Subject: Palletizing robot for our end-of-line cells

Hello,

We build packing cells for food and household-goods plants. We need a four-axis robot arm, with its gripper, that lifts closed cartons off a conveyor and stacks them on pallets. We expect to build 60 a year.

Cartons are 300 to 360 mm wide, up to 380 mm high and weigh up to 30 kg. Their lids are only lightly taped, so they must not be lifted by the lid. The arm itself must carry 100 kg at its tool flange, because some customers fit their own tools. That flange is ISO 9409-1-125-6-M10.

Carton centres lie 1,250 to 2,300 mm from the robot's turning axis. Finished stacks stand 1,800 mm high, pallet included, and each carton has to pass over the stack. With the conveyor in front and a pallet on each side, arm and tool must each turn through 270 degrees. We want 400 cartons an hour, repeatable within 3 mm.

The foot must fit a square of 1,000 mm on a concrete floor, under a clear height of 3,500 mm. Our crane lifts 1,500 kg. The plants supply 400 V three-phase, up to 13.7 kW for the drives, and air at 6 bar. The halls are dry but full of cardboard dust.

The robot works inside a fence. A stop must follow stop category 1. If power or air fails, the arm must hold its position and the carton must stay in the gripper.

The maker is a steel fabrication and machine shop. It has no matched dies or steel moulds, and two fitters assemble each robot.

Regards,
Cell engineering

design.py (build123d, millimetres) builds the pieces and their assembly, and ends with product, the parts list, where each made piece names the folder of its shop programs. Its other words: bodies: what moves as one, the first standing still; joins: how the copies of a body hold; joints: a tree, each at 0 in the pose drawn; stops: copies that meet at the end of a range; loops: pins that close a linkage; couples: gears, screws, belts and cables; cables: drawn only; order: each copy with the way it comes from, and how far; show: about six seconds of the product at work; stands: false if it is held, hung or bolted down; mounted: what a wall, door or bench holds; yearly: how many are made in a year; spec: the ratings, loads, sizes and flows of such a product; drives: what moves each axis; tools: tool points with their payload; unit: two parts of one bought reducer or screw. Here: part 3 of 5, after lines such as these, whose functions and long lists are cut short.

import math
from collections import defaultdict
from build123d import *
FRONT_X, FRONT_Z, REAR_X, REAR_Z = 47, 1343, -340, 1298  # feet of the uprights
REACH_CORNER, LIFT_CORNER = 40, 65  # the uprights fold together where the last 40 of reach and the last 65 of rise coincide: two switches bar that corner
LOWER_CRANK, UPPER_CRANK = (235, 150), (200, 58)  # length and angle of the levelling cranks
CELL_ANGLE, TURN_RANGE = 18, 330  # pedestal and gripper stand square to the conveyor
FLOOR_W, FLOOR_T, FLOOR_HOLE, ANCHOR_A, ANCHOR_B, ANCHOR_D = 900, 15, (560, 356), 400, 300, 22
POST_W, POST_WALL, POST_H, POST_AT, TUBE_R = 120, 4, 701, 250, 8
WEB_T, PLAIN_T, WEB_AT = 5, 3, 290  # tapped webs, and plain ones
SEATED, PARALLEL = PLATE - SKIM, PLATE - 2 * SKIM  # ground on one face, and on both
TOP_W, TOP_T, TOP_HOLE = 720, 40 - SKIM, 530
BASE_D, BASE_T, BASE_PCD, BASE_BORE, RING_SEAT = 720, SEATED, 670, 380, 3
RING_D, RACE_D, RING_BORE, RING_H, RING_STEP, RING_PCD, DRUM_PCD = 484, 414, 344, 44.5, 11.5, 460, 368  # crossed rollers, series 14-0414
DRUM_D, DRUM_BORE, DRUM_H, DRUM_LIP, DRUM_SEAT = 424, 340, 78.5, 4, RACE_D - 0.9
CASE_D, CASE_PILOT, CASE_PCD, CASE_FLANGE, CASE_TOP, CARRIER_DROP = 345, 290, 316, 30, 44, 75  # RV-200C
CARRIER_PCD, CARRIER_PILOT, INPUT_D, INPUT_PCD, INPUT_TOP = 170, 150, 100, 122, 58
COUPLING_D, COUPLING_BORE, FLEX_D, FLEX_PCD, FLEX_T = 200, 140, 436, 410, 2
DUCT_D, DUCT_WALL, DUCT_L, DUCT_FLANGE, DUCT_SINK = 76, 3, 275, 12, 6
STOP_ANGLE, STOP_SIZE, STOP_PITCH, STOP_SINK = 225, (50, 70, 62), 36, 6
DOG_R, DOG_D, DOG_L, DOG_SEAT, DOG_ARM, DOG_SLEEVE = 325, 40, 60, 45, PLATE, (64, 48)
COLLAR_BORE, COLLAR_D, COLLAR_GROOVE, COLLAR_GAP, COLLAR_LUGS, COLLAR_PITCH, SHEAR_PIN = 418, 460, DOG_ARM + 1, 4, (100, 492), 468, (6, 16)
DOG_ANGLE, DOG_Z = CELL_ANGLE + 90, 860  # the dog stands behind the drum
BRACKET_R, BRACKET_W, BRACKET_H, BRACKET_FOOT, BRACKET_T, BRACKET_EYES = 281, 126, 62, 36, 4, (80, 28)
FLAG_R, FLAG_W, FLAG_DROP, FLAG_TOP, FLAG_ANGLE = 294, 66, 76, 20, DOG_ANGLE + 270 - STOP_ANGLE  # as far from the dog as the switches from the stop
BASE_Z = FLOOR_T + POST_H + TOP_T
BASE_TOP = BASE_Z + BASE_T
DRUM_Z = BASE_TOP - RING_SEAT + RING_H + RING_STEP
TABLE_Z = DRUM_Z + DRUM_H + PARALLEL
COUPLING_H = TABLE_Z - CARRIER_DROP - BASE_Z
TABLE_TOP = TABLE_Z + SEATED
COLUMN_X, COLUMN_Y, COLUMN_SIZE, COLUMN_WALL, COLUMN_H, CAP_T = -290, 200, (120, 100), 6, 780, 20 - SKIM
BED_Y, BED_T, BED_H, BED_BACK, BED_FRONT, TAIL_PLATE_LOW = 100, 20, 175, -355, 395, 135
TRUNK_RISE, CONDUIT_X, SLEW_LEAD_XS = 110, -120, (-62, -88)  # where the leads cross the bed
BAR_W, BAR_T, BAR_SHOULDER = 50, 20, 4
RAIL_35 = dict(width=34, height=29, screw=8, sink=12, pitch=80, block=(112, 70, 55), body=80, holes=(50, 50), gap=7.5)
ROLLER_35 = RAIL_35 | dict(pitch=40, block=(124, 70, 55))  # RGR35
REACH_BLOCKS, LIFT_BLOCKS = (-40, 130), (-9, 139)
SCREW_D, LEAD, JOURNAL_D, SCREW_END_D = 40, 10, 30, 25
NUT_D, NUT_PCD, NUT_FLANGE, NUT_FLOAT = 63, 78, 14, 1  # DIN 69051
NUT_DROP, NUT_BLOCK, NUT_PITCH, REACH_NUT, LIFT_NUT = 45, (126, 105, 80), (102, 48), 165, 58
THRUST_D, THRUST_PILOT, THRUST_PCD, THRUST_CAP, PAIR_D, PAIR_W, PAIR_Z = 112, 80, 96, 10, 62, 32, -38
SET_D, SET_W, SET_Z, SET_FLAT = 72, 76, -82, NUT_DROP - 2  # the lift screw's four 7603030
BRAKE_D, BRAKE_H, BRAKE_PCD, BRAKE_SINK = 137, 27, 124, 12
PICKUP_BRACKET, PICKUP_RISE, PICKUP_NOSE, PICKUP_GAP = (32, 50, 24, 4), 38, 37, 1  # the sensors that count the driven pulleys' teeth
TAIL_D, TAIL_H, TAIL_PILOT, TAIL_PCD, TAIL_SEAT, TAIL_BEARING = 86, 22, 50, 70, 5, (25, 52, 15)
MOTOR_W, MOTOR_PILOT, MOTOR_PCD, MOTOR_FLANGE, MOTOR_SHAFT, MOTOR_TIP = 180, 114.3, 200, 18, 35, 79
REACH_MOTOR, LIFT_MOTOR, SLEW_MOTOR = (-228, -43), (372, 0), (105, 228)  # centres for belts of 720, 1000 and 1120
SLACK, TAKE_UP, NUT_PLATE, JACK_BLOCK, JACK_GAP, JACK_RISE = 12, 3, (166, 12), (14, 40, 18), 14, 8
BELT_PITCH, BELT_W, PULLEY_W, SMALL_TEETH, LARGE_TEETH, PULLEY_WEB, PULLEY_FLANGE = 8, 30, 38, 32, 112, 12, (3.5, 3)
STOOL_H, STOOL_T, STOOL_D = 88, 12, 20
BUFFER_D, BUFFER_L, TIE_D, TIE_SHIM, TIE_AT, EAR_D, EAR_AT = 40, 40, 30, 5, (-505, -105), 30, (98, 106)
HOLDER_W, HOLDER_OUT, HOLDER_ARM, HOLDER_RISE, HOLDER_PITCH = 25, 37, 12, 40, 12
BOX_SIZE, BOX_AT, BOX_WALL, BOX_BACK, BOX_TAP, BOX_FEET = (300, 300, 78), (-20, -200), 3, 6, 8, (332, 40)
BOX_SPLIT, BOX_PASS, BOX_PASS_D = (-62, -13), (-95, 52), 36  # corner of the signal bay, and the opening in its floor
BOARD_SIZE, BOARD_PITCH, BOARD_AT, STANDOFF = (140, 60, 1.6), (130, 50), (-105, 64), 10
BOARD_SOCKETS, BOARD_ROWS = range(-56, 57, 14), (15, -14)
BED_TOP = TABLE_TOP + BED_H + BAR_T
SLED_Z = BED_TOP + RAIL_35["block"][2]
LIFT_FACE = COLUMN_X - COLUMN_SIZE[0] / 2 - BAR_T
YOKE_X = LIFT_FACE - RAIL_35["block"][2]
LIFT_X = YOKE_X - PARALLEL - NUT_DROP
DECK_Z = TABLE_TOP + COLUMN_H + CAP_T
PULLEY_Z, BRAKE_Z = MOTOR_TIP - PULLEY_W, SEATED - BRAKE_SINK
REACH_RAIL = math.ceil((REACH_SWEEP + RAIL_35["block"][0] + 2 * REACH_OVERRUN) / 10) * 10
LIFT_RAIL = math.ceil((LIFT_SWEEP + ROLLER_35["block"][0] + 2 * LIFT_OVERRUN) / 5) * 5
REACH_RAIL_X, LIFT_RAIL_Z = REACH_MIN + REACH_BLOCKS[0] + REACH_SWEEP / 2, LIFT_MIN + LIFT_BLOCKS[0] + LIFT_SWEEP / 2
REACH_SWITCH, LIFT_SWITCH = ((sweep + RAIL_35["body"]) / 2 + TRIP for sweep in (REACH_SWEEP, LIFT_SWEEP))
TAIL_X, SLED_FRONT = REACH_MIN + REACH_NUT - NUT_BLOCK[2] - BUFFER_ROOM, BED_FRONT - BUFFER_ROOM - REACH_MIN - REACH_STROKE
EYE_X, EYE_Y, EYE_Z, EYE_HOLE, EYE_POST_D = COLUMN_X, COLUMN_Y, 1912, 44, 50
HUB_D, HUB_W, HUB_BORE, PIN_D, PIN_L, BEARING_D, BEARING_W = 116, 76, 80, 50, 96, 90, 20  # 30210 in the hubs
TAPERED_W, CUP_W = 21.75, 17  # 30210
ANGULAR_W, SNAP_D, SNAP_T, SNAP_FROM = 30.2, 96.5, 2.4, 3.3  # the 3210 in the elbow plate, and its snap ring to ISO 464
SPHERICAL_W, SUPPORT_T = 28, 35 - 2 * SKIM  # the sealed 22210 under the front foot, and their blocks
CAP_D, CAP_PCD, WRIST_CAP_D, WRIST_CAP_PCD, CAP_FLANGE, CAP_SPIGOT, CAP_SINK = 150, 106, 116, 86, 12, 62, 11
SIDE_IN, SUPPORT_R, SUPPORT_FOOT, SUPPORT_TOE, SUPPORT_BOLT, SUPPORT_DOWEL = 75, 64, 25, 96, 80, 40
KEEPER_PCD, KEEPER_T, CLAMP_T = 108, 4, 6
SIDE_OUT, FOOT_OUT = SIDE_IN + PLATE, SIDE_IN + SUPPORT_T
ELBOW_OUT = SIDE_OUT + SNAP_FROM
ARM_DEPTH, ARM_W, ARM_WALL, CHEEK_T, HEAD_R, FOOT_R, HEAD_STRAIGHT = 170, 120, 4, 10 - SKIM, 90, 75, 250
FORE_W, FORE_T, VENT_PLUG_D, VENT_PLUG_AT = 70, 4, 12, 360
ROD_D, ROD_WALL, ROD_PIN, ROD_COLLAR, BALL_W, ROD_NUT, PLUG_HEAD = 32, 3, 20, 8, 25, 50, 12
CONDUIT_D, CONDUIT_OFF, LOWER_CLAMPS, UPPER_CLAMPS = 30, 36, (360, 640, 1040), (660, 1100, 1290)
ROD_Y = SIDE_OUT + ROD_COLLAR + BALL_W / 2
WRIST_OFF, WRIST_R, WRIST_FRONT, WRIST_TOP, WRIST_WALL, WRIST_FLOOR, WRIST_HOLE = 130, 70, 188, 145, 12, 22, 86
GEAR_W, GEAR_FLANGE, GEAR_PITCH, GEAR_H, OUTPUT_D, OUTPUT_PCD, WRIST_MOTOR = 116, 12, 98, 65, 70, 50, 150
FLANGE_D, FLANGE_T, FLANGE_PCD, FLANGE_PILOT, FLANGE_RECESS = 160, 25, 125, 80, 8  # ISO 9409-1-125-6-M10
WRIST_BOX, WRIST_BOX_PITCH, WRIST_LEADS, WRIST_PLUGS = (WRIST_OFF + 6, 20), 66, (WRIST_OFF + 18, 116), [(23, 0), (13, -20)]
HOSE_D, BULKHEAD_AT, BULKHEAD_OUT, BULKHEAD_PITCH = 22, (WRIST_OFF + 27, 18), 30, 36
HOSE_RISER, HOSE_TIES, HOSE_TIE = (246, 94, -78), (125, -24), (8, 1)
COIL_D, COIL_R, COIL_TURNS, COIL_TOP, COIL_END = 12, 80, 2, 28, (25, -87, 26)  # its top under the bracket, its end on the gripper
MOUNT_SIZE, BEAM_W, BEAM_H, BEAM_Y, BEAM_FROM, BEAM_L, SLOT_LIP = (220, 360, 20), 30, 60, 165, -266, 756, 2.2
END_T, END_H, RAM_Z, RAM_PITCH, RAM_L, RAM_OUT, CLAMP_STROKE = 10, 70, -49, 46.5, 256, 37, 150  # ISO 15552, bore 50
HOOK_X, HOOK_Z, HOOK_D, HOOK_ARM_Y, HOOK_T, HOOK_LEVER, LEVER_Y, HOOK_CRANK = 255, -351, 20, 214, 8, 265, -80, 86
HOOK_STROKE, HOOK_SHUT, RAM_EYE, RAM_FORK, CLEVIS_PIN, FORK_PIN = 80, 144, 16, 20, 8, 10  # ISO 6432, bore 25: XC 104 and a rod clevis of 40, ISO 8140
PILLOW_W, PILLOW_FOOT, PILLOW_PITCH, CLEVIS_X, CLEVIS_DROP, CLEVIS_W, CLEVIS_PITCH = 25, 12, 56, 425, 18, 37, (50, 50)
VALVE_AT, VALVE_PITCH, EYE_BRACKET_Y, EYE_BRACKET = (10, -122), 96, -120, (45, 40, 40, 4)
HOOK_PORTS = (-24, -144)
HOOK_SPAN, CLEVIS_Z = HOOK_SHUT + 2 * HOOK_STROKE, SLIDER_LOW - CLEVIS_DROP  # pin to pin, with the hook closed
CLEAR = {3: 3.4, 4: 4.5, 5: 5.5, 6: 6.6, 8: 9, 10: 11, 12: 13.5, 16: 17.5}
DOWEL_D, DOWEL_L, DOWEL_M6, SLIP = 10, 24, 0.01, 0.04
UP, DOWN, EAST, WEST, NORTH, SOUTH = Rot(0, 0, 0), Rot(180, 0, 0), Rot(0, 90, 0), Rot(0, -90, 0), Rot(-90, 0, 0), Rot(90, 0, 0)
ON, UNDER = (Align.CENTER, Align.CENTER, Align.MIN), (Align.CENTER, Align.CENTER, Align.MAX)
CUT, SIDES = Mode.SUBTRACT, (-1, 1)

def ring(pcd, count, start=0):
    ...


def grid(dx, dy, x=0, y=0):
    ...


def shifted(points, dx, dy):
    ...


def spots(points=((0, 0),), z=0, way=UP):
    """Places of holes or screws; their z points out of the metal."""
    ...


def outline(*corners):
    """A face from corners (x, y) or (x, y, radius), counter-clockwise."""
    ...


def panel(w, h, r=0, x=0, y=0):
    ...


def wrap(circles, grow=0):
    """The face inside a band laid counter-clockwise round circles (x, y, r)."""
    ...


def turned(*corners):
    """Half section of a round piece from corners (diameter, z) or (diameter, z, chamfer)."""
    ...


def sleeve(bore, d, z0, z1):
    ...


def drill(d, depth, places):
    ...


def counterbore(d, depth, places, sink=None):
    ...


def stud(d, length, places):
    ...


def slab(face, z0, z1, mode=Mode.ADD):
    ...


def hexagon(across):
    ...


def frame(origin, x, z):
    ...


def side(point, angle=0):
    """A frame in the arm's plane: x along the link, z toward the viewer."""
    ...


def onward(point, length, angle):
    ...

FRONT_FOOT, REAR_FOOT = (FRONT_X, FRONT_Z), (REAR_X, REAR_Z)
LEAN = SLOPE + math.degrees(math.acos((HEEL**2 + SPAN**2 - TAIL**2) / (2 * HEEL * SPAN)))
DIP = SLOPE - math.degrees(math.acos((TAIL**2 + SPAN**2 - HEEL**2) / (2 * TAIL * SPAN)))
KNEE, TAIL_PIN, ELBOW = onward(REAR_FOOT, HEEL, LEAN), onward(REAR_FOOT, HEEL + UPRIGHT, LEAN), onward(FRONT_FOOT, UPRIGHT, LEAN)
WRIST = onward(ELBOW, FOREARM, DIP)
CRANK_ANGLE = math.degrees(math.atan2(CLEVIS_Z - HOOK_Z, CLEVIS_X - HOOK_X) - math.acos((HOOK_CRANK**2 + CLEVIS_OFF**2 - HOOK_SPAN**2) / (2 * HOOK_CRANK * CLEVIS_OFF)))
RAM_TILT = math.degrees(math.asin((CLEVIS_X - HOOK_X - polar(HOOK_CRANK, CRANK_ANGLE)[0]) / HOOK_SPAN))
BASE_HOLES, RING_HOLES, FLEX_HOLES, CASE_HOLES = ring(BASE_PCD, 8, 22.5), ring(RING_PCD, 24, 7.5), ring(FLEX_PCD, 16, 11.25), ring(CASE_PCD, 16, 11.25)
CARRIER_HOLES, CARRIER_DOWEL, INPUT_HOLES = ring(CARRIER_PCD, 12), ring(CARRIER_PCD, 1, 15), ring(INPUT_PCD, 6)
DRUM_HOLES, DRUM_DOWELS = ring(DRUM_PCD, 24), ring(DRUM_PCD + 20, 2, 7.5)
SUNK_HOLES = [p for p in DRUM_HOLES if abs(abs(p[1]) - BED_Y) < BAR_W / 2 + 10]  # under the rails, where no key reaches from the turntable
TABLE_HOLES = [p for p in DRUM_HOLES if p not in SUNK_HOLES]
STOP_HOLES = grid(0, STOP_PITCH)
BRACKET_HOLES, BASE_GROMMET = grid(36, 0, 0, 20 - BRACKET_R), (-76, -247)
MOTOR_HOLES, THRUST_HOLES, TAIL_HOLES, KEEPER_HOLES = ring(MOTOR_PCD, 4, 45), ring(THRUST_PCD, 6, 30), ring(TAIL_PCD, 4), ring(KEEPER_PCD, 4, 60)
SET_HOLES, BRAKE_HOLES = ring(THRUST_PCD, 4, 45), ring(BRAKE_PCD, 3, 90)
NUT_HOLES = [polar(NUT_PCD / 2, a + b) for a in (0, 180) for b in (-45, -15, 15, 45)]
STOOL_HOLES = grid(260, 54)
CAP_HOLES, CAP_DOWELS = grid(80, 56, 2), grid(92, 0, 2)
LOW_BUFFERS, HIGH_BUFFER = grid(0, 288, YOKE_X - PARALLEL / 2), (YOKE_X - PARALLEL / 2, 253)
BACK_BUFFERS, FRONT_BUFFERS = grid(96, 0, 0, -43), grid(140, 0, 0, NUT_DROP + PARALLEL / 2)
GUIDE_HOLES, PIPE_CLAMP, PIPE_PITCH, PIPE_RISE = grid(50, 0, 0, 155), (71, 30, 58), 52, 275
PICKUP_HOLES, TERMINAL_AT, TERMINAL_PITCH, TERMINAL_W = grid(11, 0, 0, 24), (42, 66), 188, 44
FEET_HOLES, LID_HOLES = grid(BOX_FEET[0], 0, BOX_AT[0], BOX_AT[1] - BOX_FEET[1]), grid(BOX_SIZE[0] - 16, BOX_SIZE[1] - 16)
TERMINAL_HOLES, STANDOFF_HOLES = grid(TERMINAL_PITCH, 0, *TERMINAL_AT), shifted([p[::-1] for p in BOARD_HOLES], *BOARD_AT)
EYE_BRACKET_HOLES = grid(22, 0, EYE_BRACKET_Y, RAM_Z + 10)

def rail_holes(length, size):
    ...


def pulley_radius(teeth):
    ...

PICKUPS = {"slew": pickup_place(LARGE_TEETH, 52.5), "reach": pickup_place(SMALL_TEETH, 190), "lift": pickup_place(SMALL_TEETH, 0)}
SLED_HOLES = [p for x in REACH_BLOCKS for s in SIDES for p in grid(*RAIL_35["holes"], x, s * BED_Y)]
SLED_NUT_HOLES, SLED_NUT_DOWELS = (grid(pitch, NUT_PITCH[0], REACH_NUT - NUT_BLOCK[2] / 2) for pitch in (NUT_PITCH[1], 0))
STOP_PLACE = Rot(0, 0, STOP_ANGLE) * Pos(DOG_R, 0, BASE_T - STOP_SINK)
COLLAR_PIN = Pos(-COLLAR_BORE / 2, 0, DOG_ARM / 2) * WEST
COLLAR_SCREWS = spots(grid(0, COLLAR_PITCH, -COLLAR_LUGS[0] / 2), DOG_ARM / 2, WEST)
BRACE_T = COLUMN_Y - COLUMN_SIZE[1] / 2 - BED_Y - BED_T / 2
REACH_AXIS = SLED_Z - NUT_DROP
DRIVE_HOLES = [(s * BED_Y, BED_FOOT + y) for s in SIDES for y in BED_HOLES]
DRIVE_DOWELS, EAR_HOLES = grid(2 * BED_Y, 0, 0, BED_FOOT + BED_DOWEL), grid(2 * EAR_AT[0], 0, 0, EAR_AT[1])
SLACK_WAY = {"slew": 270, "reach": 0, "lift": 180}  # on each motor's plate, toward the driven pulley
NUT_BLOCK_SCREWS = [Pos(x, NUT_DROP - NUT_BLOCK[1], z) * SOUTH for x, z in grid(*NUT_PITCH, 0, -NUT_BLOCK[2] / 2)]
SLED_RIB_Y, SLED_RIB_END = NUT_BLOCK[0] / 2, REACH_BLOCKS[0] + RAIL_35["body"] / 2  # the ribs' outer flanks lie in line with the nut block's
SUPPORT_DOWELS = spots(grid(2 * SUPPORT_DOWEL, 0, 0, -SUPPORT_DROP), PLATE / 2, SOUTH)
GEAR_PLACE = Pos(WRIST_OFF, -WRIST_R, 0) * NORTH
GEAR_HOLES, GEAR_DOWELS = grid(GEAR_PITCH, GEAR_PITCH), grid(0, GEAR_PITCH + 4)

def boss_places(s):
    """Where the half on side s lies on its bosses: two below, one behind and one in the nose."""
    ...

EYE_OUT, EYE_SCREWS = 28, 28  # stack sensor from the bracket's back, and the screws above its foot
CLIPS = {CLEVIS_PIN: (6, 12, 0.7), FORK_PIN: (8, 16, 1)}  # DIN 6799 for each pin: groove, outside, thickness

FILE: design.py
KEYS = {SCREW_END_D: (8, 7, 4), MOTOR_SHAFT: (10, 8, 5), 19: (6, 6, 3.5)}  # DIN 6885: width, height, depth in the shaft


def key(d, z0, z1, mode=Mode.ADD):
    width, height, depth = KEYS[d]
    slab(panel(height, width, x=(d + height) / 2 - depth), z0, z1, mode)


def motor_plugs(length):
    """Power and encoder plugs of a large servo."""
    return [Pos(MOTOR_W / 2 + 30, 0, 85 - length) * EAST, Pos(80, 0, 18 - length) * EAST]


def make_servo_stator(length):
    h, c = MOTOR_W / 2, 30
    with BuildPart() as piece:
        slab(panel(MOTOR_W, MOTOR_W, 14), -MOTOR_FLANGE, 0)
        stud(MOTOR_PILOT, 3, spots())
        slab(outline((h, -c), (h, c), (c, h), (-c, h), (-h, c), (-h, -c), (-c, -h), (c, -h)), 65 - length, -MOTOR_FLANGE)
        stud(150, 30, spots(z=35 - length))  # brake
        stud(104, 35, spots(z=-length))  # encoder
        for d, plug in zip((36, 22), motor_plugs(length)):
            stud(d, 35, [plug * DOWN])
        drill(CLEAR[12], MOTOR_FLANGE, spots(MOTOR_HOLES))
        drill(MOTOR_SHAFT + 0.1, length - 10, spots(z=3))
        drill(101, length - 95, spots(z=-24))
        drill(122, 10, spots(z=55 - length))
        drill(62, 6, spots(z=24 - length))
    return piece.part


def make_servo_rotor(length):
    with BuildPart() as piece:
        revolve(turned((0, 15 - length), (MOTOR_SHAFT, 15 - length), (MOTOR_SHAFT, MOTOR_TIP, 1), (0, MOTOR_TIP)))
        stud(100, length - 97, spots(z=-25, way=DOWN))  # magnets
        stud(120, 8, spots(z=46 - length))  # brake disc
        stud(60, 2, spots(z=20 - length))  # code disc
        key(MOTOR_SHAFT, PULLEY_Z, MOTOR_TIP - 2)
    return piece.part


def make_pulley(bore, flanges=1):  # HTD 8M; every pulley has a flange under its belt, and the driven ones none above, so that a slack belt lifts off
    d, (rise, t) = 2 * pulley_radius(SMALL_TEETH), PULLEY_FLANGE
    with BuildPart() as piece:
        revolve(sleeve(bore, d, 0, PULLEY_W))
        drill(5, PULLEY_W, spots(ring(d - 1.6, SMALL_TEETH, 180 / SMALL_TEETH), PULLEY_W))
        for z in (0, PULLEY_W - t)[:flanges]:
            revolve(sleeve(bore, d + 2 * rise, z, z + t))
        key(bore, 0, PULLEY_W, CUT)
    return piece.part


SLEW_BELT_Z = SEATED + STOOL_H + STOOL_T - MOTOR_TIP


def make_reducer_pulley():  # its web is screwed to the reducer's input
    d, low, high, web = 2 * pulley_radius(LARGE_TEETH), SLEW_BELT_Z, SLEW_BELT_Z + PULLEY_W, INPUT_TOP + PULLEY_WEB
    with BuildPart() as piece:
        revolve(turned((INPUT_D, INPUT_TOP, 1), (d - 28, INPUT_TOP), (d - 28, low), (d, low), (d, high), (d - 28, high), (d - 28, web), (INPUT_D, web)))
        drill(5, PULLEY_W, spots(ring(d - 1.6, LARGE_TEETH, 180 / LARGE_TEETH), high))
        revolve(sleeve(d - 28, d + 2 * PULLEY_FLANGE[0], low, low + PULLEY_FLANGE[1]))
        drill(CLEAR[8], PULLEY_WEB, spots(INPUT_HOLES, web))
    return piece.part


def make_belt(motor, teeth=SMALL_TEETH):
    wheels = [(0, 0, pulley_radius(teeth)), (*motor, pulley_radius(SMALL_TEETH))]
    with BuildPart() as piece:
        extrude(wrap(wheels, 2.6), BELT_W / 2, both=True)
        extrude(wrap(wheels, 0.03), BELT_W / 2, both=True, mode=CUT)
    return piece.part


def rail_section(size, play=0):
    w, h = size["width"] / 2 + play, size["height"]
    right = [(w - 1, 0), (w, 1), (w, 0.4 * h), (w - 0.12 * h, 0.5 * h), (w - 0.12 * h, 0.65 * h), (w, 0.75 * h), (w, h + play)]
    return Plane.YZ * outline(*right, *[(-x, y) for x, y in right[::-1]])


def make_rail(length, size):
    holes = spots(rail_holes(length, size), size["height"])
    with BuildPart() as piece:
        extrude(rail_section(size), length / 2, both=True)
        counterbore(size["screw"], size["height"], holes, size["sink"])
    return piece.part


def make_guide_block(size):
    length, width, top = size["block"]
    with BuildPart() as piece:
        slab(panel(size["body"], width), size["gap"], top)
        slab(panel(length, width - 2), size["gap"], top - 2)  # end caps and wipers
        extrude(rail_section(size, 0.04), length, both=True, mode=CUT)
        drill(size["screw"], 1.5 * size["screw"], spots(grid(*size["holes"]), top))
    return piece.part


PULLEY_KEY, BRAKE_KEY = (PULLEY_Z + 3, MOTOR_TIP - 3), (BRAKE_Z + 4, BRAKE_Z + 24)


def make_ball_screw(span, bearings):
    """z = 0 at the drive plate; the tail housing stands at z = -span, and the journal runs from `bearings` to the brake."""
    end, shoulder = TAIL_SEAT - span, TAIL_SEAT + TAIL_BEARING[2] - span
    with BuildPart() as piece:
        revolve(turned((0, end), (SCREW_END_D, end, 1), (SCREW_END_D, shoulder), (32, shoulder), (32, shoulder + 3), (SCREW_D, shoulder + 3), (SCREW_D, bearings), (JOURNAL_D, bearings),
                       (JOURNAL_D, BRAKE_Z, 1), (SCREW_END_D, BRAKE_Z), (SCREW_END_D, MOTOR_TIP, 1), (0, MOTOR_TIP)))
        for ends in (BRAKE_KEY, PULLEY_KEY):
            key(SCREW_END_D, *ends, CUT)
    return piece.part


def make_screw_key(ends=PULLEY_KEY):
    with BuildPart() as piece:
        key(SCREW_END_D, *ends)
    return piece.part


def make_brake_stator():  # springs shut it; 24 V open it
    with BuildPart() as piece:
        revolve(sleeve(46, BRAKE_D, 0, BRAKE_H))
        drill(109, 5.2, spots(z=9.2))
        counterbore(6, BRAKE_H, spots(BRAKE_HOLES, BRAKE_H))
    return piece.part


def make_brake_disc():
    hub = PULLEY_Z - BRAKE_Z
    with BuildPart() as piece:
        revolve(sleeve(SCREW_END_D, 45, 0, hub))
        revolve(sleeve(45, 108, 4.1, 9.1))
        key(SCREW_END_D, 0, hub, CUT)
    return piece.part


def make_ball_nut():
    with BuildPart() as piece:
        revolve(turned((SCREW_D + 0.1, -79), (NUT_D - SLIP, -79, 1), (NUT_D - SLIP, 0), (93, 0), (93, NUT_FLANGE), (SCREW_D + 0.1, NUT_FLANGE)))
        Box(100, 70, 200, mode=Mode.INTERSECT)
        drill(CLEAR[8], NUT_FLANGE, spots(NUT_HOLES, NUT_FLANGE))
    return piece.part

def make_buffer():
    with BuildPart() as piece:
        revolve(turned((0, -16), (8, -16, 0.5), (8, 0), (BUFFER_D, 0), (BUFFER_D, BUFFER_L, 2), (0, BUFFER_L)))
    return piece.part


def make_barrel_sensor(d, nose, tail):
    """Its locknut bears on z = 0, and it looks along -z."""
    with BuildPart() as piece:
        revolve(turned((0, -nose), (d, -nose, 0.5), (d, tail, 1), (0, tail)))
        extrude(hexagon(d + 5), 4)
    return piece.part


# Where leads enter the terminal box: diameter, place and way out. Trunk plug, conduit and slew socket open into its free lower half, under the terminal rail;
# the board and the encoders' couplers lie in a screened bay at the top left, whose floor has an opening for their leads to the plug
BOX_TOP, BOX_END, BOX_LEVEL = BOX_SIZE[1] / 2, -BOX_SIZE[0] / 2, TRUNK_RISE - BOX_SIZE[1] / 2
GLANDS = {**{name: (d, Pos(x, BOX_TOP, 30) * NORTH) for name, d, x in (("lift brake", 6, -30), ("lift", 14, 0), ("reach brake", 6, 70), ("reach", 12, 110))},
          **{k: (4, Pos(BOX_END, BOARD_AT[1] + x, 50 - 16 * (k % 2)) * WEST) for k, x in enumerate(BOARD_SOCKETS)}}
COUPLERS = {"slew": -125, "lift": -102, "reach": -79}
SOCKETS = {"slew": (14, Pos(SLEW_LEAD_XS[0] - BOX_AT[0], BOX_LEVEL) * DOWN), "conduit": (CONDUIT_D, Pos(CONDUIT_X - BOX_AT[0], BOX_LEVEL) * DOWN),
           **{f"{axis} encoder": (7, Pos(x, BOX_TOP, BOX_PASS[1] + 6) * NORTH) for axis, x in COUPLERS.items()}}
GLAND_L, TRUNK_PLUG, INSERT_TOP = 12, (72, 56, 50), BOX_BACK + 6
BAY_OPENING = Pos(BOX_PASS[0], BOX_SPLIT[1] + 1, BOX_PASS[1]) * NORTH


def make_terminal_box():  # its back lies on z = 0
    (w, h, depth), (a, b) = BOX_SIZE, BOX_SPLIT
    with BuildPart() as piece:
        extrude(panel(w, h, 5), depth)
        slab(panel(w - 2 * BOX_WALL, h - 2 * BOX_WALL, 2), BOX_BACK, depth, CUT)
        slab(outline((BOX_END, b - 1), (a + 1, b - 1), (a + 1, BOX_TOP), (a - 1, BOX_TOP), (a - 1, b + 1), (BOX_END, b + 1)), 0, depth - 1)
        drill(BOX_PASS_D, 2, [BAY_OPENING])
        for x, y in LID_HOLES:
            slab(panel(14, 14, 4, x, y), 0, depth)
        slab(panel(BOX_FEET[0] + 24, 4, y=2 - h / 2), BOX_FEET[1] - 20, BOX_FEET[1] + 20)
        slab(panel(*TRUNK_PLUG[:2], 6, -BOX_AT[0], BOX_LEVEL), -TRUNK_PLUG[2], INSERT_TOP)  # keyed plug of the trunks, with power, screened signal and air modules
        for d, place in (*GLANDS.values(), *SOCKETS.values()):
            stud(d + 8, GLAND_L, [place])
        for d, place in GLANDS.values():
            drill(d + 0.2, GLAND_L + BOX_WALL, [place * Pos(0, 0, GLAND_L)])
        drill(CONDUIT_D - 6, GLAND_L + BOX_BACK, [SOCKETS["conduit"][1] * Pos(0, 0, GLAND_L)])
        drill(CLEAR[6], 4, spots(grid(BOX_FEET[0], 0, 0, 4 - h / 2), BOX_FEET[1], NORTH))
        drill(5, 14, spots(LID_HOLES, depth))
        stud(12, 4, spots(TERMINAL_HOLES + STANDOFF_HOLES, way=DOWN))  # the tapped holes end blind in these
        drill(6, BOX_TAP, spots(TERMINAL_HOLES, BOX_BACK))
        drill(3, BOX_TAP, spots(STANDOFF_HOLES, BOX_BACK))
    return piece.part


def make_terminal_lid():
    with BuildPart() as piece:
        extrude(panel(*BOX_SIZE[:2], 5), 2)
        drill(CLEAR[5], 2, spots(LID_HOLES, 2))
    return piece.part


def make_terminal_rail():
    with BuildPart() as piece:
        Box(TERMINAL_PITCH + 16, 35, 4, align=ON)
        slab(panel(168, TERMINAL_W), 4, 55)
        with Locations((0, 0, 55)), GridLocations(8, 0, 20, 1):
            Box(0.8, TERMINAL_W, 6, mode=CUT)
        drill(CLEAR[6], 4, spots(grid(TERMINAL_PITCH, 0), 4))
    return piece.part


def make_standoff():
    with BuildPart() as piece:
        extrude(hexagon(5.5), STANDOFF)
        stud(3, 6, spots(way=DOWN))
        drill(3, 7, spots(z=STANDOFF))
    return piece.part


def make_lifting_eye():  # DIN 580 M16
    with BuildPart() as piece:
        revolve(turned((0, -27), (16, -27, 1), (16, 0), (35, 0), (35, 6), (22, 13), (0, 13)))
        with Locations(Pos(0, 0, 35) * SOUTH):
            Torus(25, 6.5)
    return piece.part


def make_rod_end():
    with BuildPart() as piece:
        Cylinder(25, 18)
        stud(17, 15, spots([(20, 0)], way=EAST))
        stud(20, 46, spots([(32, 0)], way=EAST))
        Sphere(17.5, mode=CUT)
    return piece.part


def make_rod_ball():
    with BuildPart() as piece:
        Sphere(17.45)
        Box(40, 40, BALL_W, mode=Mode.INTERSECT)
        Hole(ROD_PIN / 2)
    return piece.part


def make_conduit_clamp():
    with BuildPart() as piece:
        extrude(wrap([(0, 0, ROD_D / 2 + 2), (0, CONDUIT_OFF, CONDUIT_D / 2 + 3)]), 8, both=True)
        drill(ROD_D, 16, spots(z=8))
        drill(CONDUIT_D + 1, 16, spots([(0, CONDUIT_OFF)], 8))
    return piece.part


def make_pipe_clamp():  # DIN 3015-1, size 5
    length, width, height = PIPE_CLAMP
    with BuildPart() as piece:
        extrude(panel(length, width, 6), height)
        drill(CONDUIT_D, width, spots([(0, width / 2)], height / 2, NORTH))
        drill(CLEAR[6], height, spots(grid(PIPE_PITCH, 0), height))
    return piece.part


def make_grommet(bore, hole):  # its rim lies on z = 0
    with BuildPart() as piece:
        revolve(turned((bore, -6), (hole + 0.4, -6, 0.5), (hole + 0.4, 0), (hole + 6, 0), (hole + 6, 3, 1), (bore, 3, 1)))
    return piece.part


def make_vent_plug():
    with BuildPart() as piece:
        revolve(turned((0, -8), (VENT_PLUG_D + 0.3, -8, 1), (VENT_PLUG_D + 0.3, 0), (20, 0), (20, 8, 3), (0, 8)))
    return piece.part


def make_dog_sleeve():
    with BuildPart() as piece:
        revolve(sleeve(DOG_D - 1, DOG_SLEEVE[0], 0, DOG_SLEEVE[1]))  # stretched over the dog
    return piece.part


BULKHEAD_LOW = -WRIST_R - COIL_TOP - BULKHEAD_AT[1]


def make_hose_bulkhead():  # the hose ends in its top, and the coil leaves its side
    with BuildPart() as piece:
        slab(panel(HOSE_D, BULKHEAD_PITCH + 70, 4, y=-25), 0, 4)
        slab(panel(HOSE_D + 4, 72, 3, y=BULKHEAD_LOW + 28), 4, BULKHEAD_OUT + HOSE_D / 2 + 2)
        drill(CLEAR[5], 4, spots(grid(0, BULKHEAD_PITCH), 4))
    return piece.part


def make_hose_tie():  # holds the slit sleeve shut round air line and leads
    w, t = HOSE_TIE
    with BuildPart() as piece:
        Cylinder(HOSE_D / 2 + t, w)
        slab(panel(w, w, 1, (HOSE_D + w) / 2 - t), -w / 2, w / 2)
        drill(HOSE_D - 1, w, spots(z=w / 2))  # pulled into the sleeve
    return piece.part


def make_wrist_box():
    with BuildPart() as piece:
        extrude(panel(24, WRIST_BOX_PITCH + 14, 4), 4)
        extrude(panel(76, 52, 6), 36)
        drill(CLEAR[5], 4, spots(grid(0, WRIST_BOX_PITCH), 4))
    return piece.part


WRIST_MOTOR_HOLES = ring(90, 4, 45)


def make_wrist_stator():
    with BuildPart() as piece:
        extrude(panel(80, 80, 6), 8)
        stud(70 - SLIP, 3, spots(way=DOWN))
        slab(outline((40, -13), (40, 13), (13, 40), (-13, 40), (-40, 13), (-40, -13), (-13, -40), (13, -40)), 8, WRIST_MOTOR - 25)
        stud(66, 25, spots(z=WRIST_MOTOR - 25))  # encoder
        stud(16, 12, spots(WRIST_PLUGS, WRIST_MOTOR))  # plugs
        drill(CLEAR[6], 8, spots(WRIST_MOTOR_HOLES, 8))
        drill(19.1, WRIST_MOTOR - 5, spots(z=-3, way=DOWN))
        drill(43, 72, spots(z=14, way=DOWN))
        drill(58, 7, spots(z=104, way=DOWN))
    return piece.part


def make_wrist_rotor():
    with BuildPart() as piece:
        stud(19, WRIST_MOTOR + 25, spots(z=-35))
        stud(42, 70, spots(z=15))  # magnets
        stud(56, 5, spots(z=105))  # brake disc
        key(19, -33, -9)
    return piece.part


def make_wrist_case():
    with BuildPart() as piece:
        slab(panel(GEAR_W, GEAR_W, 9), -GEAR_FLANGE, 0)
        stud(96, GEAR_H - 5, spots(way=DOWN))
        drill(70, 4, spots())
        drill(32.1, GEAR_H, spots())
        drill(OUTPUT_D + 0.06, GEAR_H, spots(z=-20))
        drill(CLEAR[8], GEAR_FLANGE, spots(GEAR_HOLES))
        drill(6, GEAR_FLANGE, spots(GEAR_DOWELS))
        drill(6, 10, spots(WRIST_MOTOR_HOLES))
    return piece.part


def make_wrist_input():
    with BuildPart() as piece:
        revolve(sleeve(19, 32, -40, -6))
        key(19, -40, -6, CUT)
    return piece.part


def make_wrist_output():
    with BuildPart() as piece:
        revolve(turned((0, -GEAR_H), (OUTPUT_D - SLIP, -GEAR_H, 0.5), (OUTPUT_D - SLIP, -20.05), (32.1, -20.05), (32.1, -40.05), (0, -40.05)))
        drill(8, 14, spots(ring(OUTPUT_PCD, 6), -GEAR_H, DOWN))
    return piece.part


def make_slot_nut(d):  # for slot 8; z = 0 is the face of the profile
    with BuildPart() as piece:
        right = [(3.9, -7.5), (7.5, -4.5), (7.5, -SLOT_LIP), (3.9, -SLOT_LIP), (3.9, -0.5)]
        extrude(Plane.YZ * outline(*right, *[(-x, y) for x, y in right[::-1]]), 11, both=True)
        drill(d, 8, spots())
    return piece.part


def make_clamp_barrel():
    with BuildPart() as piece:
        slab(panel(60, 60, 9), -RAM_L, 0)
        for z in (-RAM_L, -30):
            slab(panel(64, 64, 5), z, z + 30)
            stud(14, 12, spots([(32, 0)], z + 15, EAST))  # push-in fitting
        stud(40, 24, spots())
        drill(50, CLAMP_STROKE + 40, spots(z=-33))
        drill(20.1, 60, spots(z=24))
        drill(8, 18, spots(grid(RAM_PITCH, RAM_PITCH)))
    return piece.part


def make_clamp_piston():
    with BuildPart() as piece:
        stud(49.9, 40, spots(z=-33, way=DOWN))
        stud(20, RAM_OUT + CLAMP_STROKE + 33, spots(z=-33))
        stud(16, 30, spots(z=RAM_OUT + CLAMP_STROKE))
    return piece.part


def make_hook_barrel():  # hangs from its eye at the origin
    body = HOOK_STROKE + 64
    with BuildPart() as piece:
        extrude(Plane.XZ * panel(20, 24, 8, y=-3), RAM_EYE / 2, both=True)
        stud(28, body, spots(z=-12, way=DOWN))
        stud(22, 22, spots(z=-12 - body, way=DOWN))
        stud(10, 14, [Pos(12, 0, z) * EAST for z in HOOK_PORTS])  # push-in fittings
        drill(25, HOOK_STROKE + 16, spots(z=-36))
        drill(10.1, body, spots(z=-40))
        drill(CLEVIS_PIN + 0.1, RAM_EYE, spots([(0, RAM_EYE / 2)], way=NORTH))
    return piece.part


def make_hook_piston():
    with BuildPart() as piece:
        stud(24.9, 16, spots(z=-36 - HOOK_STROKE, way=DOWN))
        stud(10, HOOK_SPAN - HOOK_STROKE - 80, spots(z=-50 - HOOK_STROKE, way=DOWN))
        slab(panel(RAM_FORK, RAM_FORK, 2), -HOOK_SPAN - 12, 40 - HOOK_SPAN)
        slab(panel(RAM_FORK, FORK_PIN + 0.2), -HOOK_SPAN - 12, 20 - HOOK_SPAN, CUT)
        drill(FORK_PIN + 0.04, RAM_FORK, spots([(0, RAM_FORK / 2)], -HOOK_SPAN, NORTH))
    return piece.part


def make_hook_clevis():
    with BuildPart() as piece:
        slab(panel(72, 64, 4), -5, 0)
        extrude(Plane.XZ * outline((-18, 0), (-18, -18), (-36, -30, 6), (-36, -64, 12), (36, -64, 12), (36, -30, 6), (18, -18), (18, 0)), CLEVIS_W / 2, both=True)
        slab(panel(80, 29), -70, -5, CUT)
        stud(20, CLEVIS_W, spots([(0, -CLEVIS_W / 2)], -CLEVIS_DROP, NORTH))
        slab(panel(80, RAM_EYE + 0.2), -70, -5, CUT)
        drill(CLEVIS_PIN + 0.04, 40, spots([(0, 20)], -CLEVIS_DROP, NORTH))
        drill(CLEAR[6], 5, spots(grid(*CLEVIS_PITCH)))
    return piece.part


def make_valve_block():
    with BuildPart() as piece:
        extrude(panel(VALVE_PITCH + 14, 50, 3), 10)
        for y in (-12, 12):
            slab(panel(80, 20, 2, y=y), 10, 30)
        x, y, z = COIL_END
        slab(panel(18, 24, 2, x + 9 - VALVE_AT[0], y - 4 - VALVE_AT[1]), z - 8, z + 8)  # inlet of the coil
        drill(CLEAR[5], 10, spots(grid(VALVE_PITCH, 0), 10))
    return piece.part


# ---------------------------------------------------------------- places, bodies, joins and order of assembly
PLACES, BODIES, JOINS = defaultdict(list), defaultdict(list), []
X, Y, Z, HERE = Vector(1, 0, 0), Vector(0, 1, 0), Vector(0, 0, 1), Location()


def at(piece, body, *places):
    """Notes copies of a piece on a body, and gives their names."""
    names = [f"{piece}-{len(PLACES[piece]) + k + 1}" for k in range(len(places))]
    PLACES[piece] += places
    BODIES[body] += names
    return names


def way(place, local=Z):
    return (place * Pos(local)).position - place.position


def put(names, direction=Z, travel=150):
    return {"put": names, "from": [round(v, 6) for v in direction], "travel": travel}


def each(names, places, travel=150):
    """One step a copy, each along its own z."""
    return [put([name], way(place), travel) for name, place in zip(names, places)]


def group(name, steps, direction=Z, travel=300):
    return [{"group": name, "steps": steps}, put(["@" + name], direction, travel)]


def join(kind, these, those):
    JOINS.extend([a, b, kind] for a in these for b in those)
    return these


def fit(piece, body, place, places=(HERE,), travel=150):
    """Copies that come in together along their z."""
    return put(at(piece, body, *[place * p for p in places]), way(place * places[0]), travel)


def screws(d, length, body, place, places, kind="Screw"):
    return fit(f"{kind} M{d}x{length}", body, place, places, length + 5)


def dowels(body, place, places, host, d=DOWEL_D, length=DOWEL_L, kind="Dowel"):
    # Dowels are m6, driven into H7
    step = fit(f"{kind} {d}x{length}", body, place, [p * Pos(0, 0, -length / 2) for p in places], length + 10)
    join("press", step["put"], host)
    return step


def clevis_pin(d, grip, body, place):
    """A headed pin through a fork, and its clip."""
    groove, _, t = CLIPS[d]
    pin, clip = at(f"Clevis pin {d}x{grip}", body, place * Pos(0, 0, grip / 2)), place * Pos(0, 0, -grip / 2 - 0.225 - t)
    return [put(pin, way(place), grip + 10), put(at(f"Clip {groove}", body, clip), way(clip, -X), 20)]


def grommet(kind, body, place, host):
    return put(join("press", at(f"{kind} grommet", body, place), host), way(place), 20)


def shim(body, place, host, direction):
    return put(join("glue", at("Block shim", body, place), host), direction)  # retaining compound


def bearing(kind, inner, outer, place):
    return at(f"{kind} inner", inner, place) + at(f"{kind} outer", outer, place)


PEDESTAL = Rot(0, 0, CELL_ANGLE)
BASE, TABLE, DECK = PEDESTAL * Pos(0, 0, BASE_Z), Pos(0, 0, TABLE_Z), Pos(0, 0, DECK_Z)
WEBS = [PEDESTAL * Rot(0, 0, 90 * k) * Pos(0, WEB_T - WEB_AT, FLOOR_T) * SOUTH for k in range(4)]
SLEW_SWITCHES = [BASE * s for s in spots(grid(BRACKET_EYES[0], 0, 0, BRACKET_T - BRACKET_R), BASE_T + BRACKET_EYES[1], NORTH)]
COLUMNS = [Pos(COLUMN_X, s * COLUMN_Y, TABLE_TOP) for s in SIDES]
REACH_RAILS = [frame((REACH_RAIL_X, s * BED_Y, BED_TOP), X * s, Z) for s in SIDES]
LIFT_RAILS = [frame((LIFT_FACE, s * COLUMN_Y, LIFT_RAIL_Z), Z * s, -X) for s in SIDES]
SLED, YOKE = Pos(FRONT_X, 0, SLED_Z), frame((YOKE_X, 0, REAR_Z), -Y, -X)
DRIVE = {"reach": frame((BED_FRONT, 0, REACH_AXIS), Y, X), "lift": Pos(LIFT_X, -COLUMN_Y, DECK_Z)}
SCREW_SPAN = {"reach": BED_FRONT - TAIL_X, "lift": DECK_Z - TABLE_TOP}
NUT = {"reach": frame((FRONT_X + REACH_NUT, 0, REACH_AXIS), Y, X), "lift": frame((LIFT_X, -COLUMN_Y, REAR_Z + LIFT_NUT), -Y, Z)}
STOOL = Pos(*SLEW_MOTOR, TABLE_TOP + STOOL_H)
MOTOR = {"slew": STOOL * Pos(0, 0, STOOL_T) * Rot(0, 180, 0), "reach": DRIVE["reach"] * Pos(*REACH_MOTOR) * Rot(0, 0, 90), "lift": DRIVE["lift"] * Pos(*LIFT_MOTOR)}
HOLDERS = [rail * frame((x, BAR_W / 2, -BAR_T / 2), Y, X)
           for rail, end, corner in ((REACH_RAILS[1], REACH_SWITCH, REACH_CORNER), (LIFT_RAILS[0], LIFT_SWITCH, LIFT_CORNER)) for x in (-end, end, end - corner)]
BELT_WATCH = {axis: plate * PICKUPS[axis] for axis, plate in (DRIVE | {"slew": TABLE}).items()}
SWITCH_SEAT, PICKUP_SEAT = Pos(HOLDER_OUT, HOLDER_RISE) * EAST, Pos(0, PICKUP_BRACKET[3], PICKUP_RISE) * NORTH
BOX = frame((*BOX_AT, TABLE_TOP + BOX_SIZE[1] / 2), X, -Y)
BOARD = BOX * Pos(*BOARD_AT, BOX_BACK + STANDOFF) * Rot(0, 0, 90)
JACKS = {"slew": STOOL * Rot(0, 0, SLACK_WAY["slew"]) * DOWN, "reach": DRIVE["reach"] * Pos(*REACH_MOTOR, SEATED) * Pos(0, -40),  # clear of a screw of the drive plate
         "lift": DRIVE["lift"] * Pos(*LIFT_MOTOR, SEATED) * Rot(0, 0, SLACK_WAY["lift"]) * Pos(0, -58)}  # clear of the eye post
FRONT, REAR, FORE, LINK, HAND = side(FRONT_FOOT, LEAN), side(REAR_FOOT, LEAN), side(ELBOW, DIP), side(KNEE, DIP), side(WRIST)
FAR = Rot(0, 180, 0)
RODS = {"lower rod": side(onward(FRONT_FOOT, *LOWER_CRANK), LEAN) * Pos(0, 0, -ROD_Y), "upper rod": side(onward(ELBOW, *UPPER_CRANK), DIP) * Pos(0, 0, -ROD_Y)}
GEAR = HAND * GEAR_PLACE
TOOL = GEAR * Pos(0, 0, -GEAR_H - FLANGE_T) * Rot(0, 0, CELL_ANGLE)
HOOK, HOOK_RAM = TOOL * side((HOOK_X, HOOK_Z)), TOOL * Pos(CLEVIS_X, 0, CLEVIS_Z) * Rot(0, RAM_TILT, 0)
CRANK, BULKHEAD = HOOK * Rot(0, 0, CRANK_ANGLE), HAND * Pos(*BULKHEAD_AT, ARM_W / 2)
CARTON_EYE = TOOL * frame((BEAM_FROM + BEAM_L + END_T, EYE_BRACKET_Y, EYE_BRACKET_HOLES[0][1] - EYE_SCREWS), -Y, Z)


def across(x):
    """A frame for a gripper plate that stands across the beams at x."""
    return TOOL * frame((x, 0, 0), Y, X)


def pedestal():
    floor = at("Floor plate", "ground", PEDESTAL)
    posts = join("weld", at("Post", "ground", *[PEDESTAL * Rot(0, 0, 90 * k) * Pos(POST_AT, -POST_AT, FLOOR_T) for k in range(4)]), floor)
    webs = at("Door web", "ground", WEBS[0]) + at("Socket web", "ground", WEBS[1]) + at("Plain web", "ground", *[w * Pos(0, 0, WEB_T - PLAIN_T) for w in WEBS[2:]])
    for k, web in enumerate(webs):
        join("weld", [web], [posts[k - 1], posts[k]])
    top = join("weld", at("Top plate", "ground", BASE * Pos(0, 0, -TOP_T)), posts)
    return [{"put": floor}, put(posts), put(webs, Z, POST_H + 20), put(top)]


def slew_base():
    """Ring, drum, reducer and flex plate are built on the base at the bench, where both sides can be reached."""
    ring_place, plate_place, under = Pos(0, 0, BASE_TOP - RING_SEAT), Pos(0, 0, DRUM_Z + DRUM_H), BASE * Pos(0, 0, -FLEX_T)
    drum, arm = at("Drum", "frame", Pos(0, 0, DRUM_Z)), Pos(0, 0, DOG_Z) * Rot(0, 0, DOG_ANGLE)
    flag = Rot(0, 0, FLAG_ANGLE) * frame((FLAG_R, 0, DOG_Z + (DOG_ARM + BRACKET_T) / 2), Y, -X)
    dog_arm, dog, strap = at("Dog arm", "frame", arm), at("Stop dog", "frame", arm * Pos(DOG_R, 0)), at("Collar strap", "frame", arm)
    join("clamp", dog_arm + strap, drum)
    half = [{"put": dog_arm}, put(join("weld", at("Slew flag", "frame", flag), dog_arm), -way(flag)), put(join("press", dog, dog_arm)),
            put(join("press", at("Dog sleeve", "frame", arm * Pos(DOG_R, 0, 2 - DOG_L)), dog), -Z, 60)]
    stop = [{"put": drum}, *group("dog with its half collar", half, way(arm, X)), put(strap, way(arm, -X), 300), screws(12, 70, "frame", arm, COLLAR_SCREWS),
            dowels("frame", arm, [COLLAR_PIN], drum, *SHEAR_PIN) | {"travel": 40}]
    flange, duct = at("Duct flange", "ground", under), at("Cable duct", "ground", under * Pos(0, 0, -DUCT_SINK))
    cable_way = [{"put": flange}, put(join("glue", duct, flange)),  # retaining compound
                 grommet("Duct", "ground", under * Pos(0, 0, -DUCT_FLANGE) * DOWN, flange)]
    switches = [fit("Switch bracket", "ground", BASE * Pos(0, -BRACKET_R, BASE_T)), fit("Slew switch", "ground", HERE, SLEW_SWITCHES)]
    base, plate, carrier = at("Slew base", "ground", BASE), at("Reducer plate", "frame", plate_place), at("Slew carrier", "ground", PEDESTAL * TABLE)
    steps = [{"put": base}, put(at("Slew outer ring", "ground", PEDESTAL * ring_place) + at("Slew inner ring", "frame", ring_place)),
             screws(12, 65, "ground", PEDESTAL * ring_place, spots(RING_HOLES, RING_H)), grommet("Base", "ground", BASE * Pos(*BASE_GROMMET, BASE_T), base),
             *group("drum with dog", stop), *group("reducer plate with dowels", [{"put": plate}, dowels("frame", plate_place, spots(DRUM_DOWELS, PARALLEL / 2), plate, length=50)]),
             screws(12, 110, "frame", plate_place, spots(SUNK_HOLES, PARALLEL - 12.5)),
             put(at("Slew case", "frame", TABLE) + carrier + at("Slew input", "slew input", TABLE)), screws(12, 50, "frame", TABLE, spots(CASE_HOLES, CASE_FLANGE)),
             dowels("ground", BASE, spots(CARRIER_DOWEL, COUPLING_H, DOWN), carrier), put(at("Coupling flange", "ground", BASE), -Z), put(at("Flex plate", "ground", under), -Z),
             *group("duct with flange", cable_way, -Z), screws(12, 140, "ground", under, spots(CARRIER_HOLES, -DUCT_FLANGE, DOWN)),
             screws(10, 20, "ground", under, spots(FLEX_HOLES, way=DOWN)),
             fit("Reducer pulley", "slew input", TABLE), screws(8, 22, "slew input", TABLE, spots(INPUT_HOLES, INPUT_TOP + PULLEY_WEB)),
             grommet("Duct", "ground", under * Pos(0, 0, DUCT_L - DUCT_SINK), duct),
             fit("Slew stop", "ground", BASE * STOP_PLACE), screws(16, 80, "ground", BASE * STOP_PLACE, spots(STOP_HOLES, STOP_SIZE[2])),
             *group("slew switches", switches), screws(6, 12, "ground", BASE, spots(BRACKET_HOLES, BASE_T + BRACKET_T))]
    return [*group("slew unit", steps), screws(16, 55, "ground", BASE, spots(BASE_HOLES, BASE_T))]


def switch(place):
    return [put(at("Switch holder", "frame", place * Pos(0, 0, -HOLDER_W / 2)), way(place, X)),
            screws(5, 45, "frame", place, [Pos(HOLDER_OUT, 0, s * HOLDER_PITCH / 2) * EAST for s in SIDES]), fit("Limit switch", "frame", place, [SWITCH_SEAT], 40)]


def belt_watch(axis):
    place = BELT_WATCH[axis]
    return [*group(f"{axis} belt watch", [fit("Pickup bracket", "frame", place), fit("Belt sensor", "frame", place, [PICKUP_SEAT], 50)], way(place), 20),
            screws(5, 12, "frame", place, spots(PICKUP_HOLES, PICKUP_BRACKET[3]))]


def turning_frame():
    table = at("Turntable", "frame", TABLE)
    webs = join("weld", at("Bed web", "frame", *[Pos(0, s * BED_Y + BED_T / 2, TABLE_TOP) * SOUTH for s in SIDES]), table)
    tail_plate = join("weld", at("Tail plate", "frame", DRIVE["reach"] * Pos(0, 0, -SCREW_SPAN["reach"] - BED_T)), webs)
    columns = join("weld", at("Column", "frame", *COLUMNS), table)
    braces = join("weld", at("Column brace", "frame", *[Pos(COLUMN_X, s * (BED_Y + (BED_T + BRACE_T) / 2) + BRACE_T / 2, TABLE_TOP) * SOUTH for s in SIDES]), table)
    steps = [{"put": table}, put(columns), put(braces), put(webs, Z, 200), put(tail_plate)]
    for k in range(2):
        join("weld", [braces[k]], [columns[k], webs[k]])
        steps += [put(join("weld", at("Reach bar", "frame", REACH_RAILS[k]), [webs[k]])), put(join("weld", at("Lift bar", "frame", LIFT_RAILS[k]), [columns[k]]), -X, 250),
                  put(join("weld", at("Column cap", "frame", COLUMNS[k] * Pos(0, 0, COLUMN_H)), [columns[k]]))]
    steps += [put(join("weld", at("Shell boss", "frame", *[p for s in SIDES for p in boss_places(s)[:2]]), table), -Z),
              fit("Tie bar", "frame", Pos(*TIE_AT, TABLE_TOP)), screws(12, 45, "frame", TABLE, spots([TIE_AT], way=DOWN))]
    return [*group("turning frame", steps), screws(12, 150, "frame", TABLE, spots(TABLE_HOLES, SEATED))]


def guides():
    steps = []
    for name, rails, length, size, blocks in (("reach", REACH_RAILS, REACH_RAIL, RAIL_35, [Pos(FRONT_X + x, s * BED_Y, BED_TOP) for x in REACH_BLOCKS for s in SIDES]),
                                              ("lift", LIFT_RAILS, LIFT_RAIL, ROLLER_35, [frame((LIFT_FACE, s * COLUMN_Y, REAR_Z + z), Z, -X) for z in LIFT_BLOCKS for s in SIDES])):
        for rail in rails:
            steps += [fit(f"{name.title()} rail", "frame", rail), screws(8, 30, "frame", rail, spots(rail_holes(length, size), size["height"] - size["sink"]))]
        tail = DRIVE[name] * Pos(0, 0, -SCREW_SPAN[name])
        steps += [put(at({"reach": "Guide block", "lift": "Roller block"}[name], f"{name} carriage", *blocks), way(blocks[0], X), length),
                  fit("Tail housing", "frame", tail), screws(6, 30, "frame", tail, spots(TAIL_HOLES, TAIL_H - 6.5))]
    steps += [fit("Buffer", "frame", DRIVE["reach"], spots(BACK_BUFFERS, -SCREW_SPAN["reach"]), 40), fit("Buffer", "frame", TABLE, spots(LOW_BUFFERS, SEATED), 40)]
    sled, nut_block = at("Reach carriage", "reach carriage", SLED), at("Nut block", "reach carriage", NUT["reach"])
    carriage = [{"put": sled}, dowels("reach carriage", SLED, spots(SLED_NUT_DOWELS, way=DOWN), sled), put(nut_block, -Z),
                screws(12, 120, "reach carriage", NUT["reach"], NUT_BLOCK_SCREWS)]
    shimming = [shim("reach carriage", SLED * frame((x, s * SLED_RIB_Y, 0), X * s, Y * s), host, direction)
                for x, host, direction in zip(REACH_BLOCKS, (sled, nut_block), (-X, X)) for s in SIDES]
    return [*steps, *[s for place in HOLDERS for s in switch(place)], *group("reach sled", carriage), *shimming, screws(8, 25, "reach carriage", SLED, spots(SLED_HOLES, PARALLEL - 8.5))]

def servo(name, size, plate, t):
    """A motor on its slotted plate, with the jack screw that tensions its belt, and its pulley."""
    place, body, jack = MOTOR[name], f"{name} rotor", JACKS[name] * Pos(NUT_PLATE[0] / 2, 0)
    rotor = at(f"{size} rotor", body, place)
    return [put(join("weld", at("Jack block", "frame", jack * Pos(JACK_GAP, 0)), plate), way(jack), 30),
            screws(8, 35, "frame", jack, spots([(35, 0)], JACK_RISE, EAST), "Bolt"),
            put(at(f"{size} stator", "frame", place) + rotor, -way(place), 100), fit("Nut plate", "frame", place * Pos(0, 0, t), travel=70),
            screws(12, 55 if t == SEATED else 45, "frame", place, spots(MOTOR_HOLES, -MOTOR_FLANGE, DOWN)),
            put(join("clamp", at("Motor pulley", body, place * Pos(0, 0, PULLEY_Z)), rotor), way(place), 60)]


def slew_drive():
    plate = at("Stool plate", "frame", STOOL)
    return [*belt_watch("slew"), fit("Stool leg", "frame", STOOL, spots(STOOL_HOLES, -STOOL_H)), *group("slew motor", [{"put": plate}, *servo("slew", "Slew", plate, STOOL_T)], Y),
            screws(10, 120, "frame", STOOL, spots(STOOL_HOLES, STOOL_T)), {"put": at("Slew belt", "frame", TABLE * Pos(0, 0, SLEW_BELT_Z + PULLEY_W / 2)), "in_place": "wound"}]


def screw_drive(name, plate, fixing, nut_z):
    """The ball screw, then its drive plate with bearings and motor, then locknut, brake, pulley and belt."""
    place, body, out = DRIVE[name], f"{name} screw", way(DRIVE[name])
    screw = at(f"{name.title()} screw", body, place)
    tail = bearing("Tail bearing", body, "frame", place * Pos(0, 0, TAIL_SEAT - SCREW_SPAN[name]))
    join("press", tail[:1], screw)  # the journal comes ground to k5
    spindle = [{"put": screw + at(f"{name.title()} nut", f"{name} carriage", NUT[name])}, put(tail, -out)]
    steps = [*group(f"{name} spindle", spindle, out, SCREW_SPAN[name] + 50), screws(8, 25, f"{name} carriage", NUT[name], spots(NUT_HOLES, NUT_FLANGE)),
             *group(f"{name} drive", plate, out, 200), *fixing, fit("Locknut", body, place * Pos(0, 0, nut_z))]
    brake = place * Pos(0, 0, BRAKE_Z)  # it holds the arm on the screw itself, also while the belt is off
    steps += [put(at("Brake key", body, place), way(place, X), 15), put(at("Brake stator", "frame", brake) + at("Brake disc", body, brake), out),
              screws(6, 30, "frame", brake, spots(BRAKE_HOLES, BRAKE_H - 6.5))]
    return [*steps, put(at("Screw key", body, place), way(place, X), 20), put(join("clamp", at("Screw pulley", body, place * Pos(0, 0, PULLEY_Z)), screw), out),
            {"put": at(f"{name.title()} belt", "frame", place * Pos(0, 0, PULLEY_Z + PULLEY_W / 2)), "in_place": "wound"}, *belt_watch(name)]


def reach_drive():
    place = DRIVE["reach"]
    plate = at("Drive plate", "frame", place)
    steps = [{"put": plate}, put(join("weld", at("Nose stay", "frame", *[boss_places(s)[3] for s in SIDES]), plate), X), *servo("reach", "Servo", plate, SEATED),
             fit("Buffer", "frame", place, spots(FRONT_BUFFERS, way=DOWN)), put(at("Thrust housing", "frame", place), -X),
             put(bearing("Thrust bearing", "reach screw", "frame", place * Pos(0, 0, PAIR_Z)), -X), put(at("Thrust cap", "frame", place), -X),
             screws(8, 60, "frame", place, spots(THRUST_HOLES, PAIR_Z - THRUST_CAP, DOWN))]
    pins = [dowels("frame", place, spots([point]), [f"Bed web-{k + 1}"]) for k, point in enumerate(DRIVE_DOWELS)]
    return pins + screw_drive("reach", steps, [screws(10, 40, "frame", place, spots(DRIVE_HOLES, SEATED))], PAIR_Z + PAIR_W)


def lift_drive():
    def head(plate, s):
        return [{"put": plate}, put(join("weld", at("Shell boss", "frame", boss_places(s)[2]), plate), -X),
                put(join("weld", at("Eye post", "frame", DECK * Pos(EYE_X, s * EYE_Y, SEATED)), plate)), fit("Buffer", "frame", DECK * Pos(HIGH_BUFFER[0], s * HIGH_BUFFER[1]) * DOWN)]

    place, deck = DRIVE["lift"], at("Lift deck", "frame", DECK)
    pins = [dowels("frame", column, spots(CAP_DOWELS, COLUMN_H + CAP_T), [f"Column cap-{k + 1}"]) for k, column in enumerate(COLUMNS)]
    steps = [*head(deck, -1), *servo("lift", "Lift", deck, SEATED), put(at("Lift housing", "frame", place), -Z),
             put(bearing("Support set", "lift screw", "frame", place * Pos(0, 0, SET_Z)), -Z), put(at("Lift cap", "frame", place), -Z),
             screws(8, 100, "frame", place, spots(SET_HOLES, SET_Z - THRUST_CAP, DOWN))]
    fixing = [screws(12, 45, "frame", DECK, spots(shifted(CAP_HOLES, COLUMN_X, -COLUMN_Y), SEATED)),
              put(at("Tie shim", "frame", DECK * Pos(*TIE_AT, -TIE_SHIM)), -X), screws(12, 50, "frame", DECK, spots([TIE_AT], SEATED))]
    return [*pins, *screw_drive("lift", steps, fixing, SET_Z + SET_W),
            *group("far column head", head(at("Top stay", "frame", DECK), 1)), screws(12, 45, "frame", DECK, spots(shifted(CAP_HOLES, COLUMN_X, COLUMN_Y), SEATED))]


def hub_bearings(hub, place, body, fork):
    """Two bearings with their cups pressed into a hub, and the spacer between their cones."""
    steps = []
    for turn in (DOWN, UP):
        rings = bearing("Hub bearing", fork, body, place * turn * Pos(0, 0, HUB_W / 2 - TAPERED_W))
        join("press", rings[1:], [hub])
        steps.append(put(rings, way(place * turn), 40))
    return [steps[0], fit("Spacer", fork, place, travel=70), steps[1]]


def pivot(place, body, caps=("Pivot cap", "Pivot cap"), pcd=CAP_PCD, length=12, middle="Screw"):
    """The far cap of a fork, the shaft against it, and the near cap."""
    steps, middles = [], []
    for cap, turn in zip(caps[::-1], (DOWN, UP)):
        face = place * turn * Pos(0, 0, ARM_W / 2)
        steps.append([fit(cap, body, face, travel=40), screws(8, length, body, face, spots(ring(pcd, 6, 30), CAP_FLANGE - 8.5))])
        if cap not in ("Trunnion cap", "Foot cap"):
            middles.append(screws(16, 35, body, face, spots(z=CAP_FLANGE - CAP_SINK), middle))
    return [*steps[0], fit("Pivot shaft", body, place), *steps[1], *middles]


def rod_pins(body, place, points):
    return fit("Rod pin", body, place, spots(points, SIDE_OUT), 40)


def on_trunnion(piece, body, fork, place, pins=()):
    """A plate with its bearing, clamped on the journal of a trunnion cap."""
    elbow = piece == "Elbow plate"
    kind, out, width, length = ("Pivot bearing", ELBOW_OUT, ANGULAR_W, 80) if elbow else ("Foot bearing", FOOT_OUT, SPHERICAL_W, 90)
    keeper, face = ("Elbow keeper", SIDE_OUT) if elbow else ("Keeper ring", FOOT_OUT)
    plate, rings = at(piece, body, place * Pos(0, 0, SIDE_IN)), bearing(kind, fork, body, place * Pos(0, 0, out - width))
    feet = [] if elbow else [dowels(body, place * Pos(0, 0, SIDE_IN), SUPPORT_DOWELS, plate, kind="Hardened dowel")]
    steps = [{"put": plate}, *feet, put(rings, way(place))]
    if elbow:
        join("press", rings[1:], plate)
    if piece != "Anchor block":
        steps += [fit(keeper, body, place * Pos(0, 0, face)), screws(6, 16, body, place, spots(KEEPER_HOLES, face + KEEPER_T))]
    return [*group(piece.lower() + " with bearing", steps + ([rod_pins(body, place, pins)] if pins else []), way(place), 60),
            fit("Clamp washer", fork, place * Pos(0, 0, out)), screws(16, length, fork, place, spots(z=out + CLAMP_T))]


def upright(body, place, length, width, tube, foot, head):
    """A tube with a fork at each end, `width` between the cheeks; foot and head are (cheek, throat, length of the fork)."""
    tube = at(tube, body, place * Pos(foot[2], 0) * EAST)
    steps = [{"put": tube}]
    for (name, throat, fork), end in ((foot, place), (head, place * Pos(length, 0) * Rot(0, 0, 180))):
        throat = join("weld", at(f"{throat} throat", body, end * Pos(fork, 0)), tube)
        faces = [end * turn * Pos(0, 0, width / 2) for turn in (UP, DOWN)]
        steps += [put(throat, way(end, -X)), *each(join("weld", at(f"{name} cheek", body, *faces), tube + throat), faces)]
    return steps
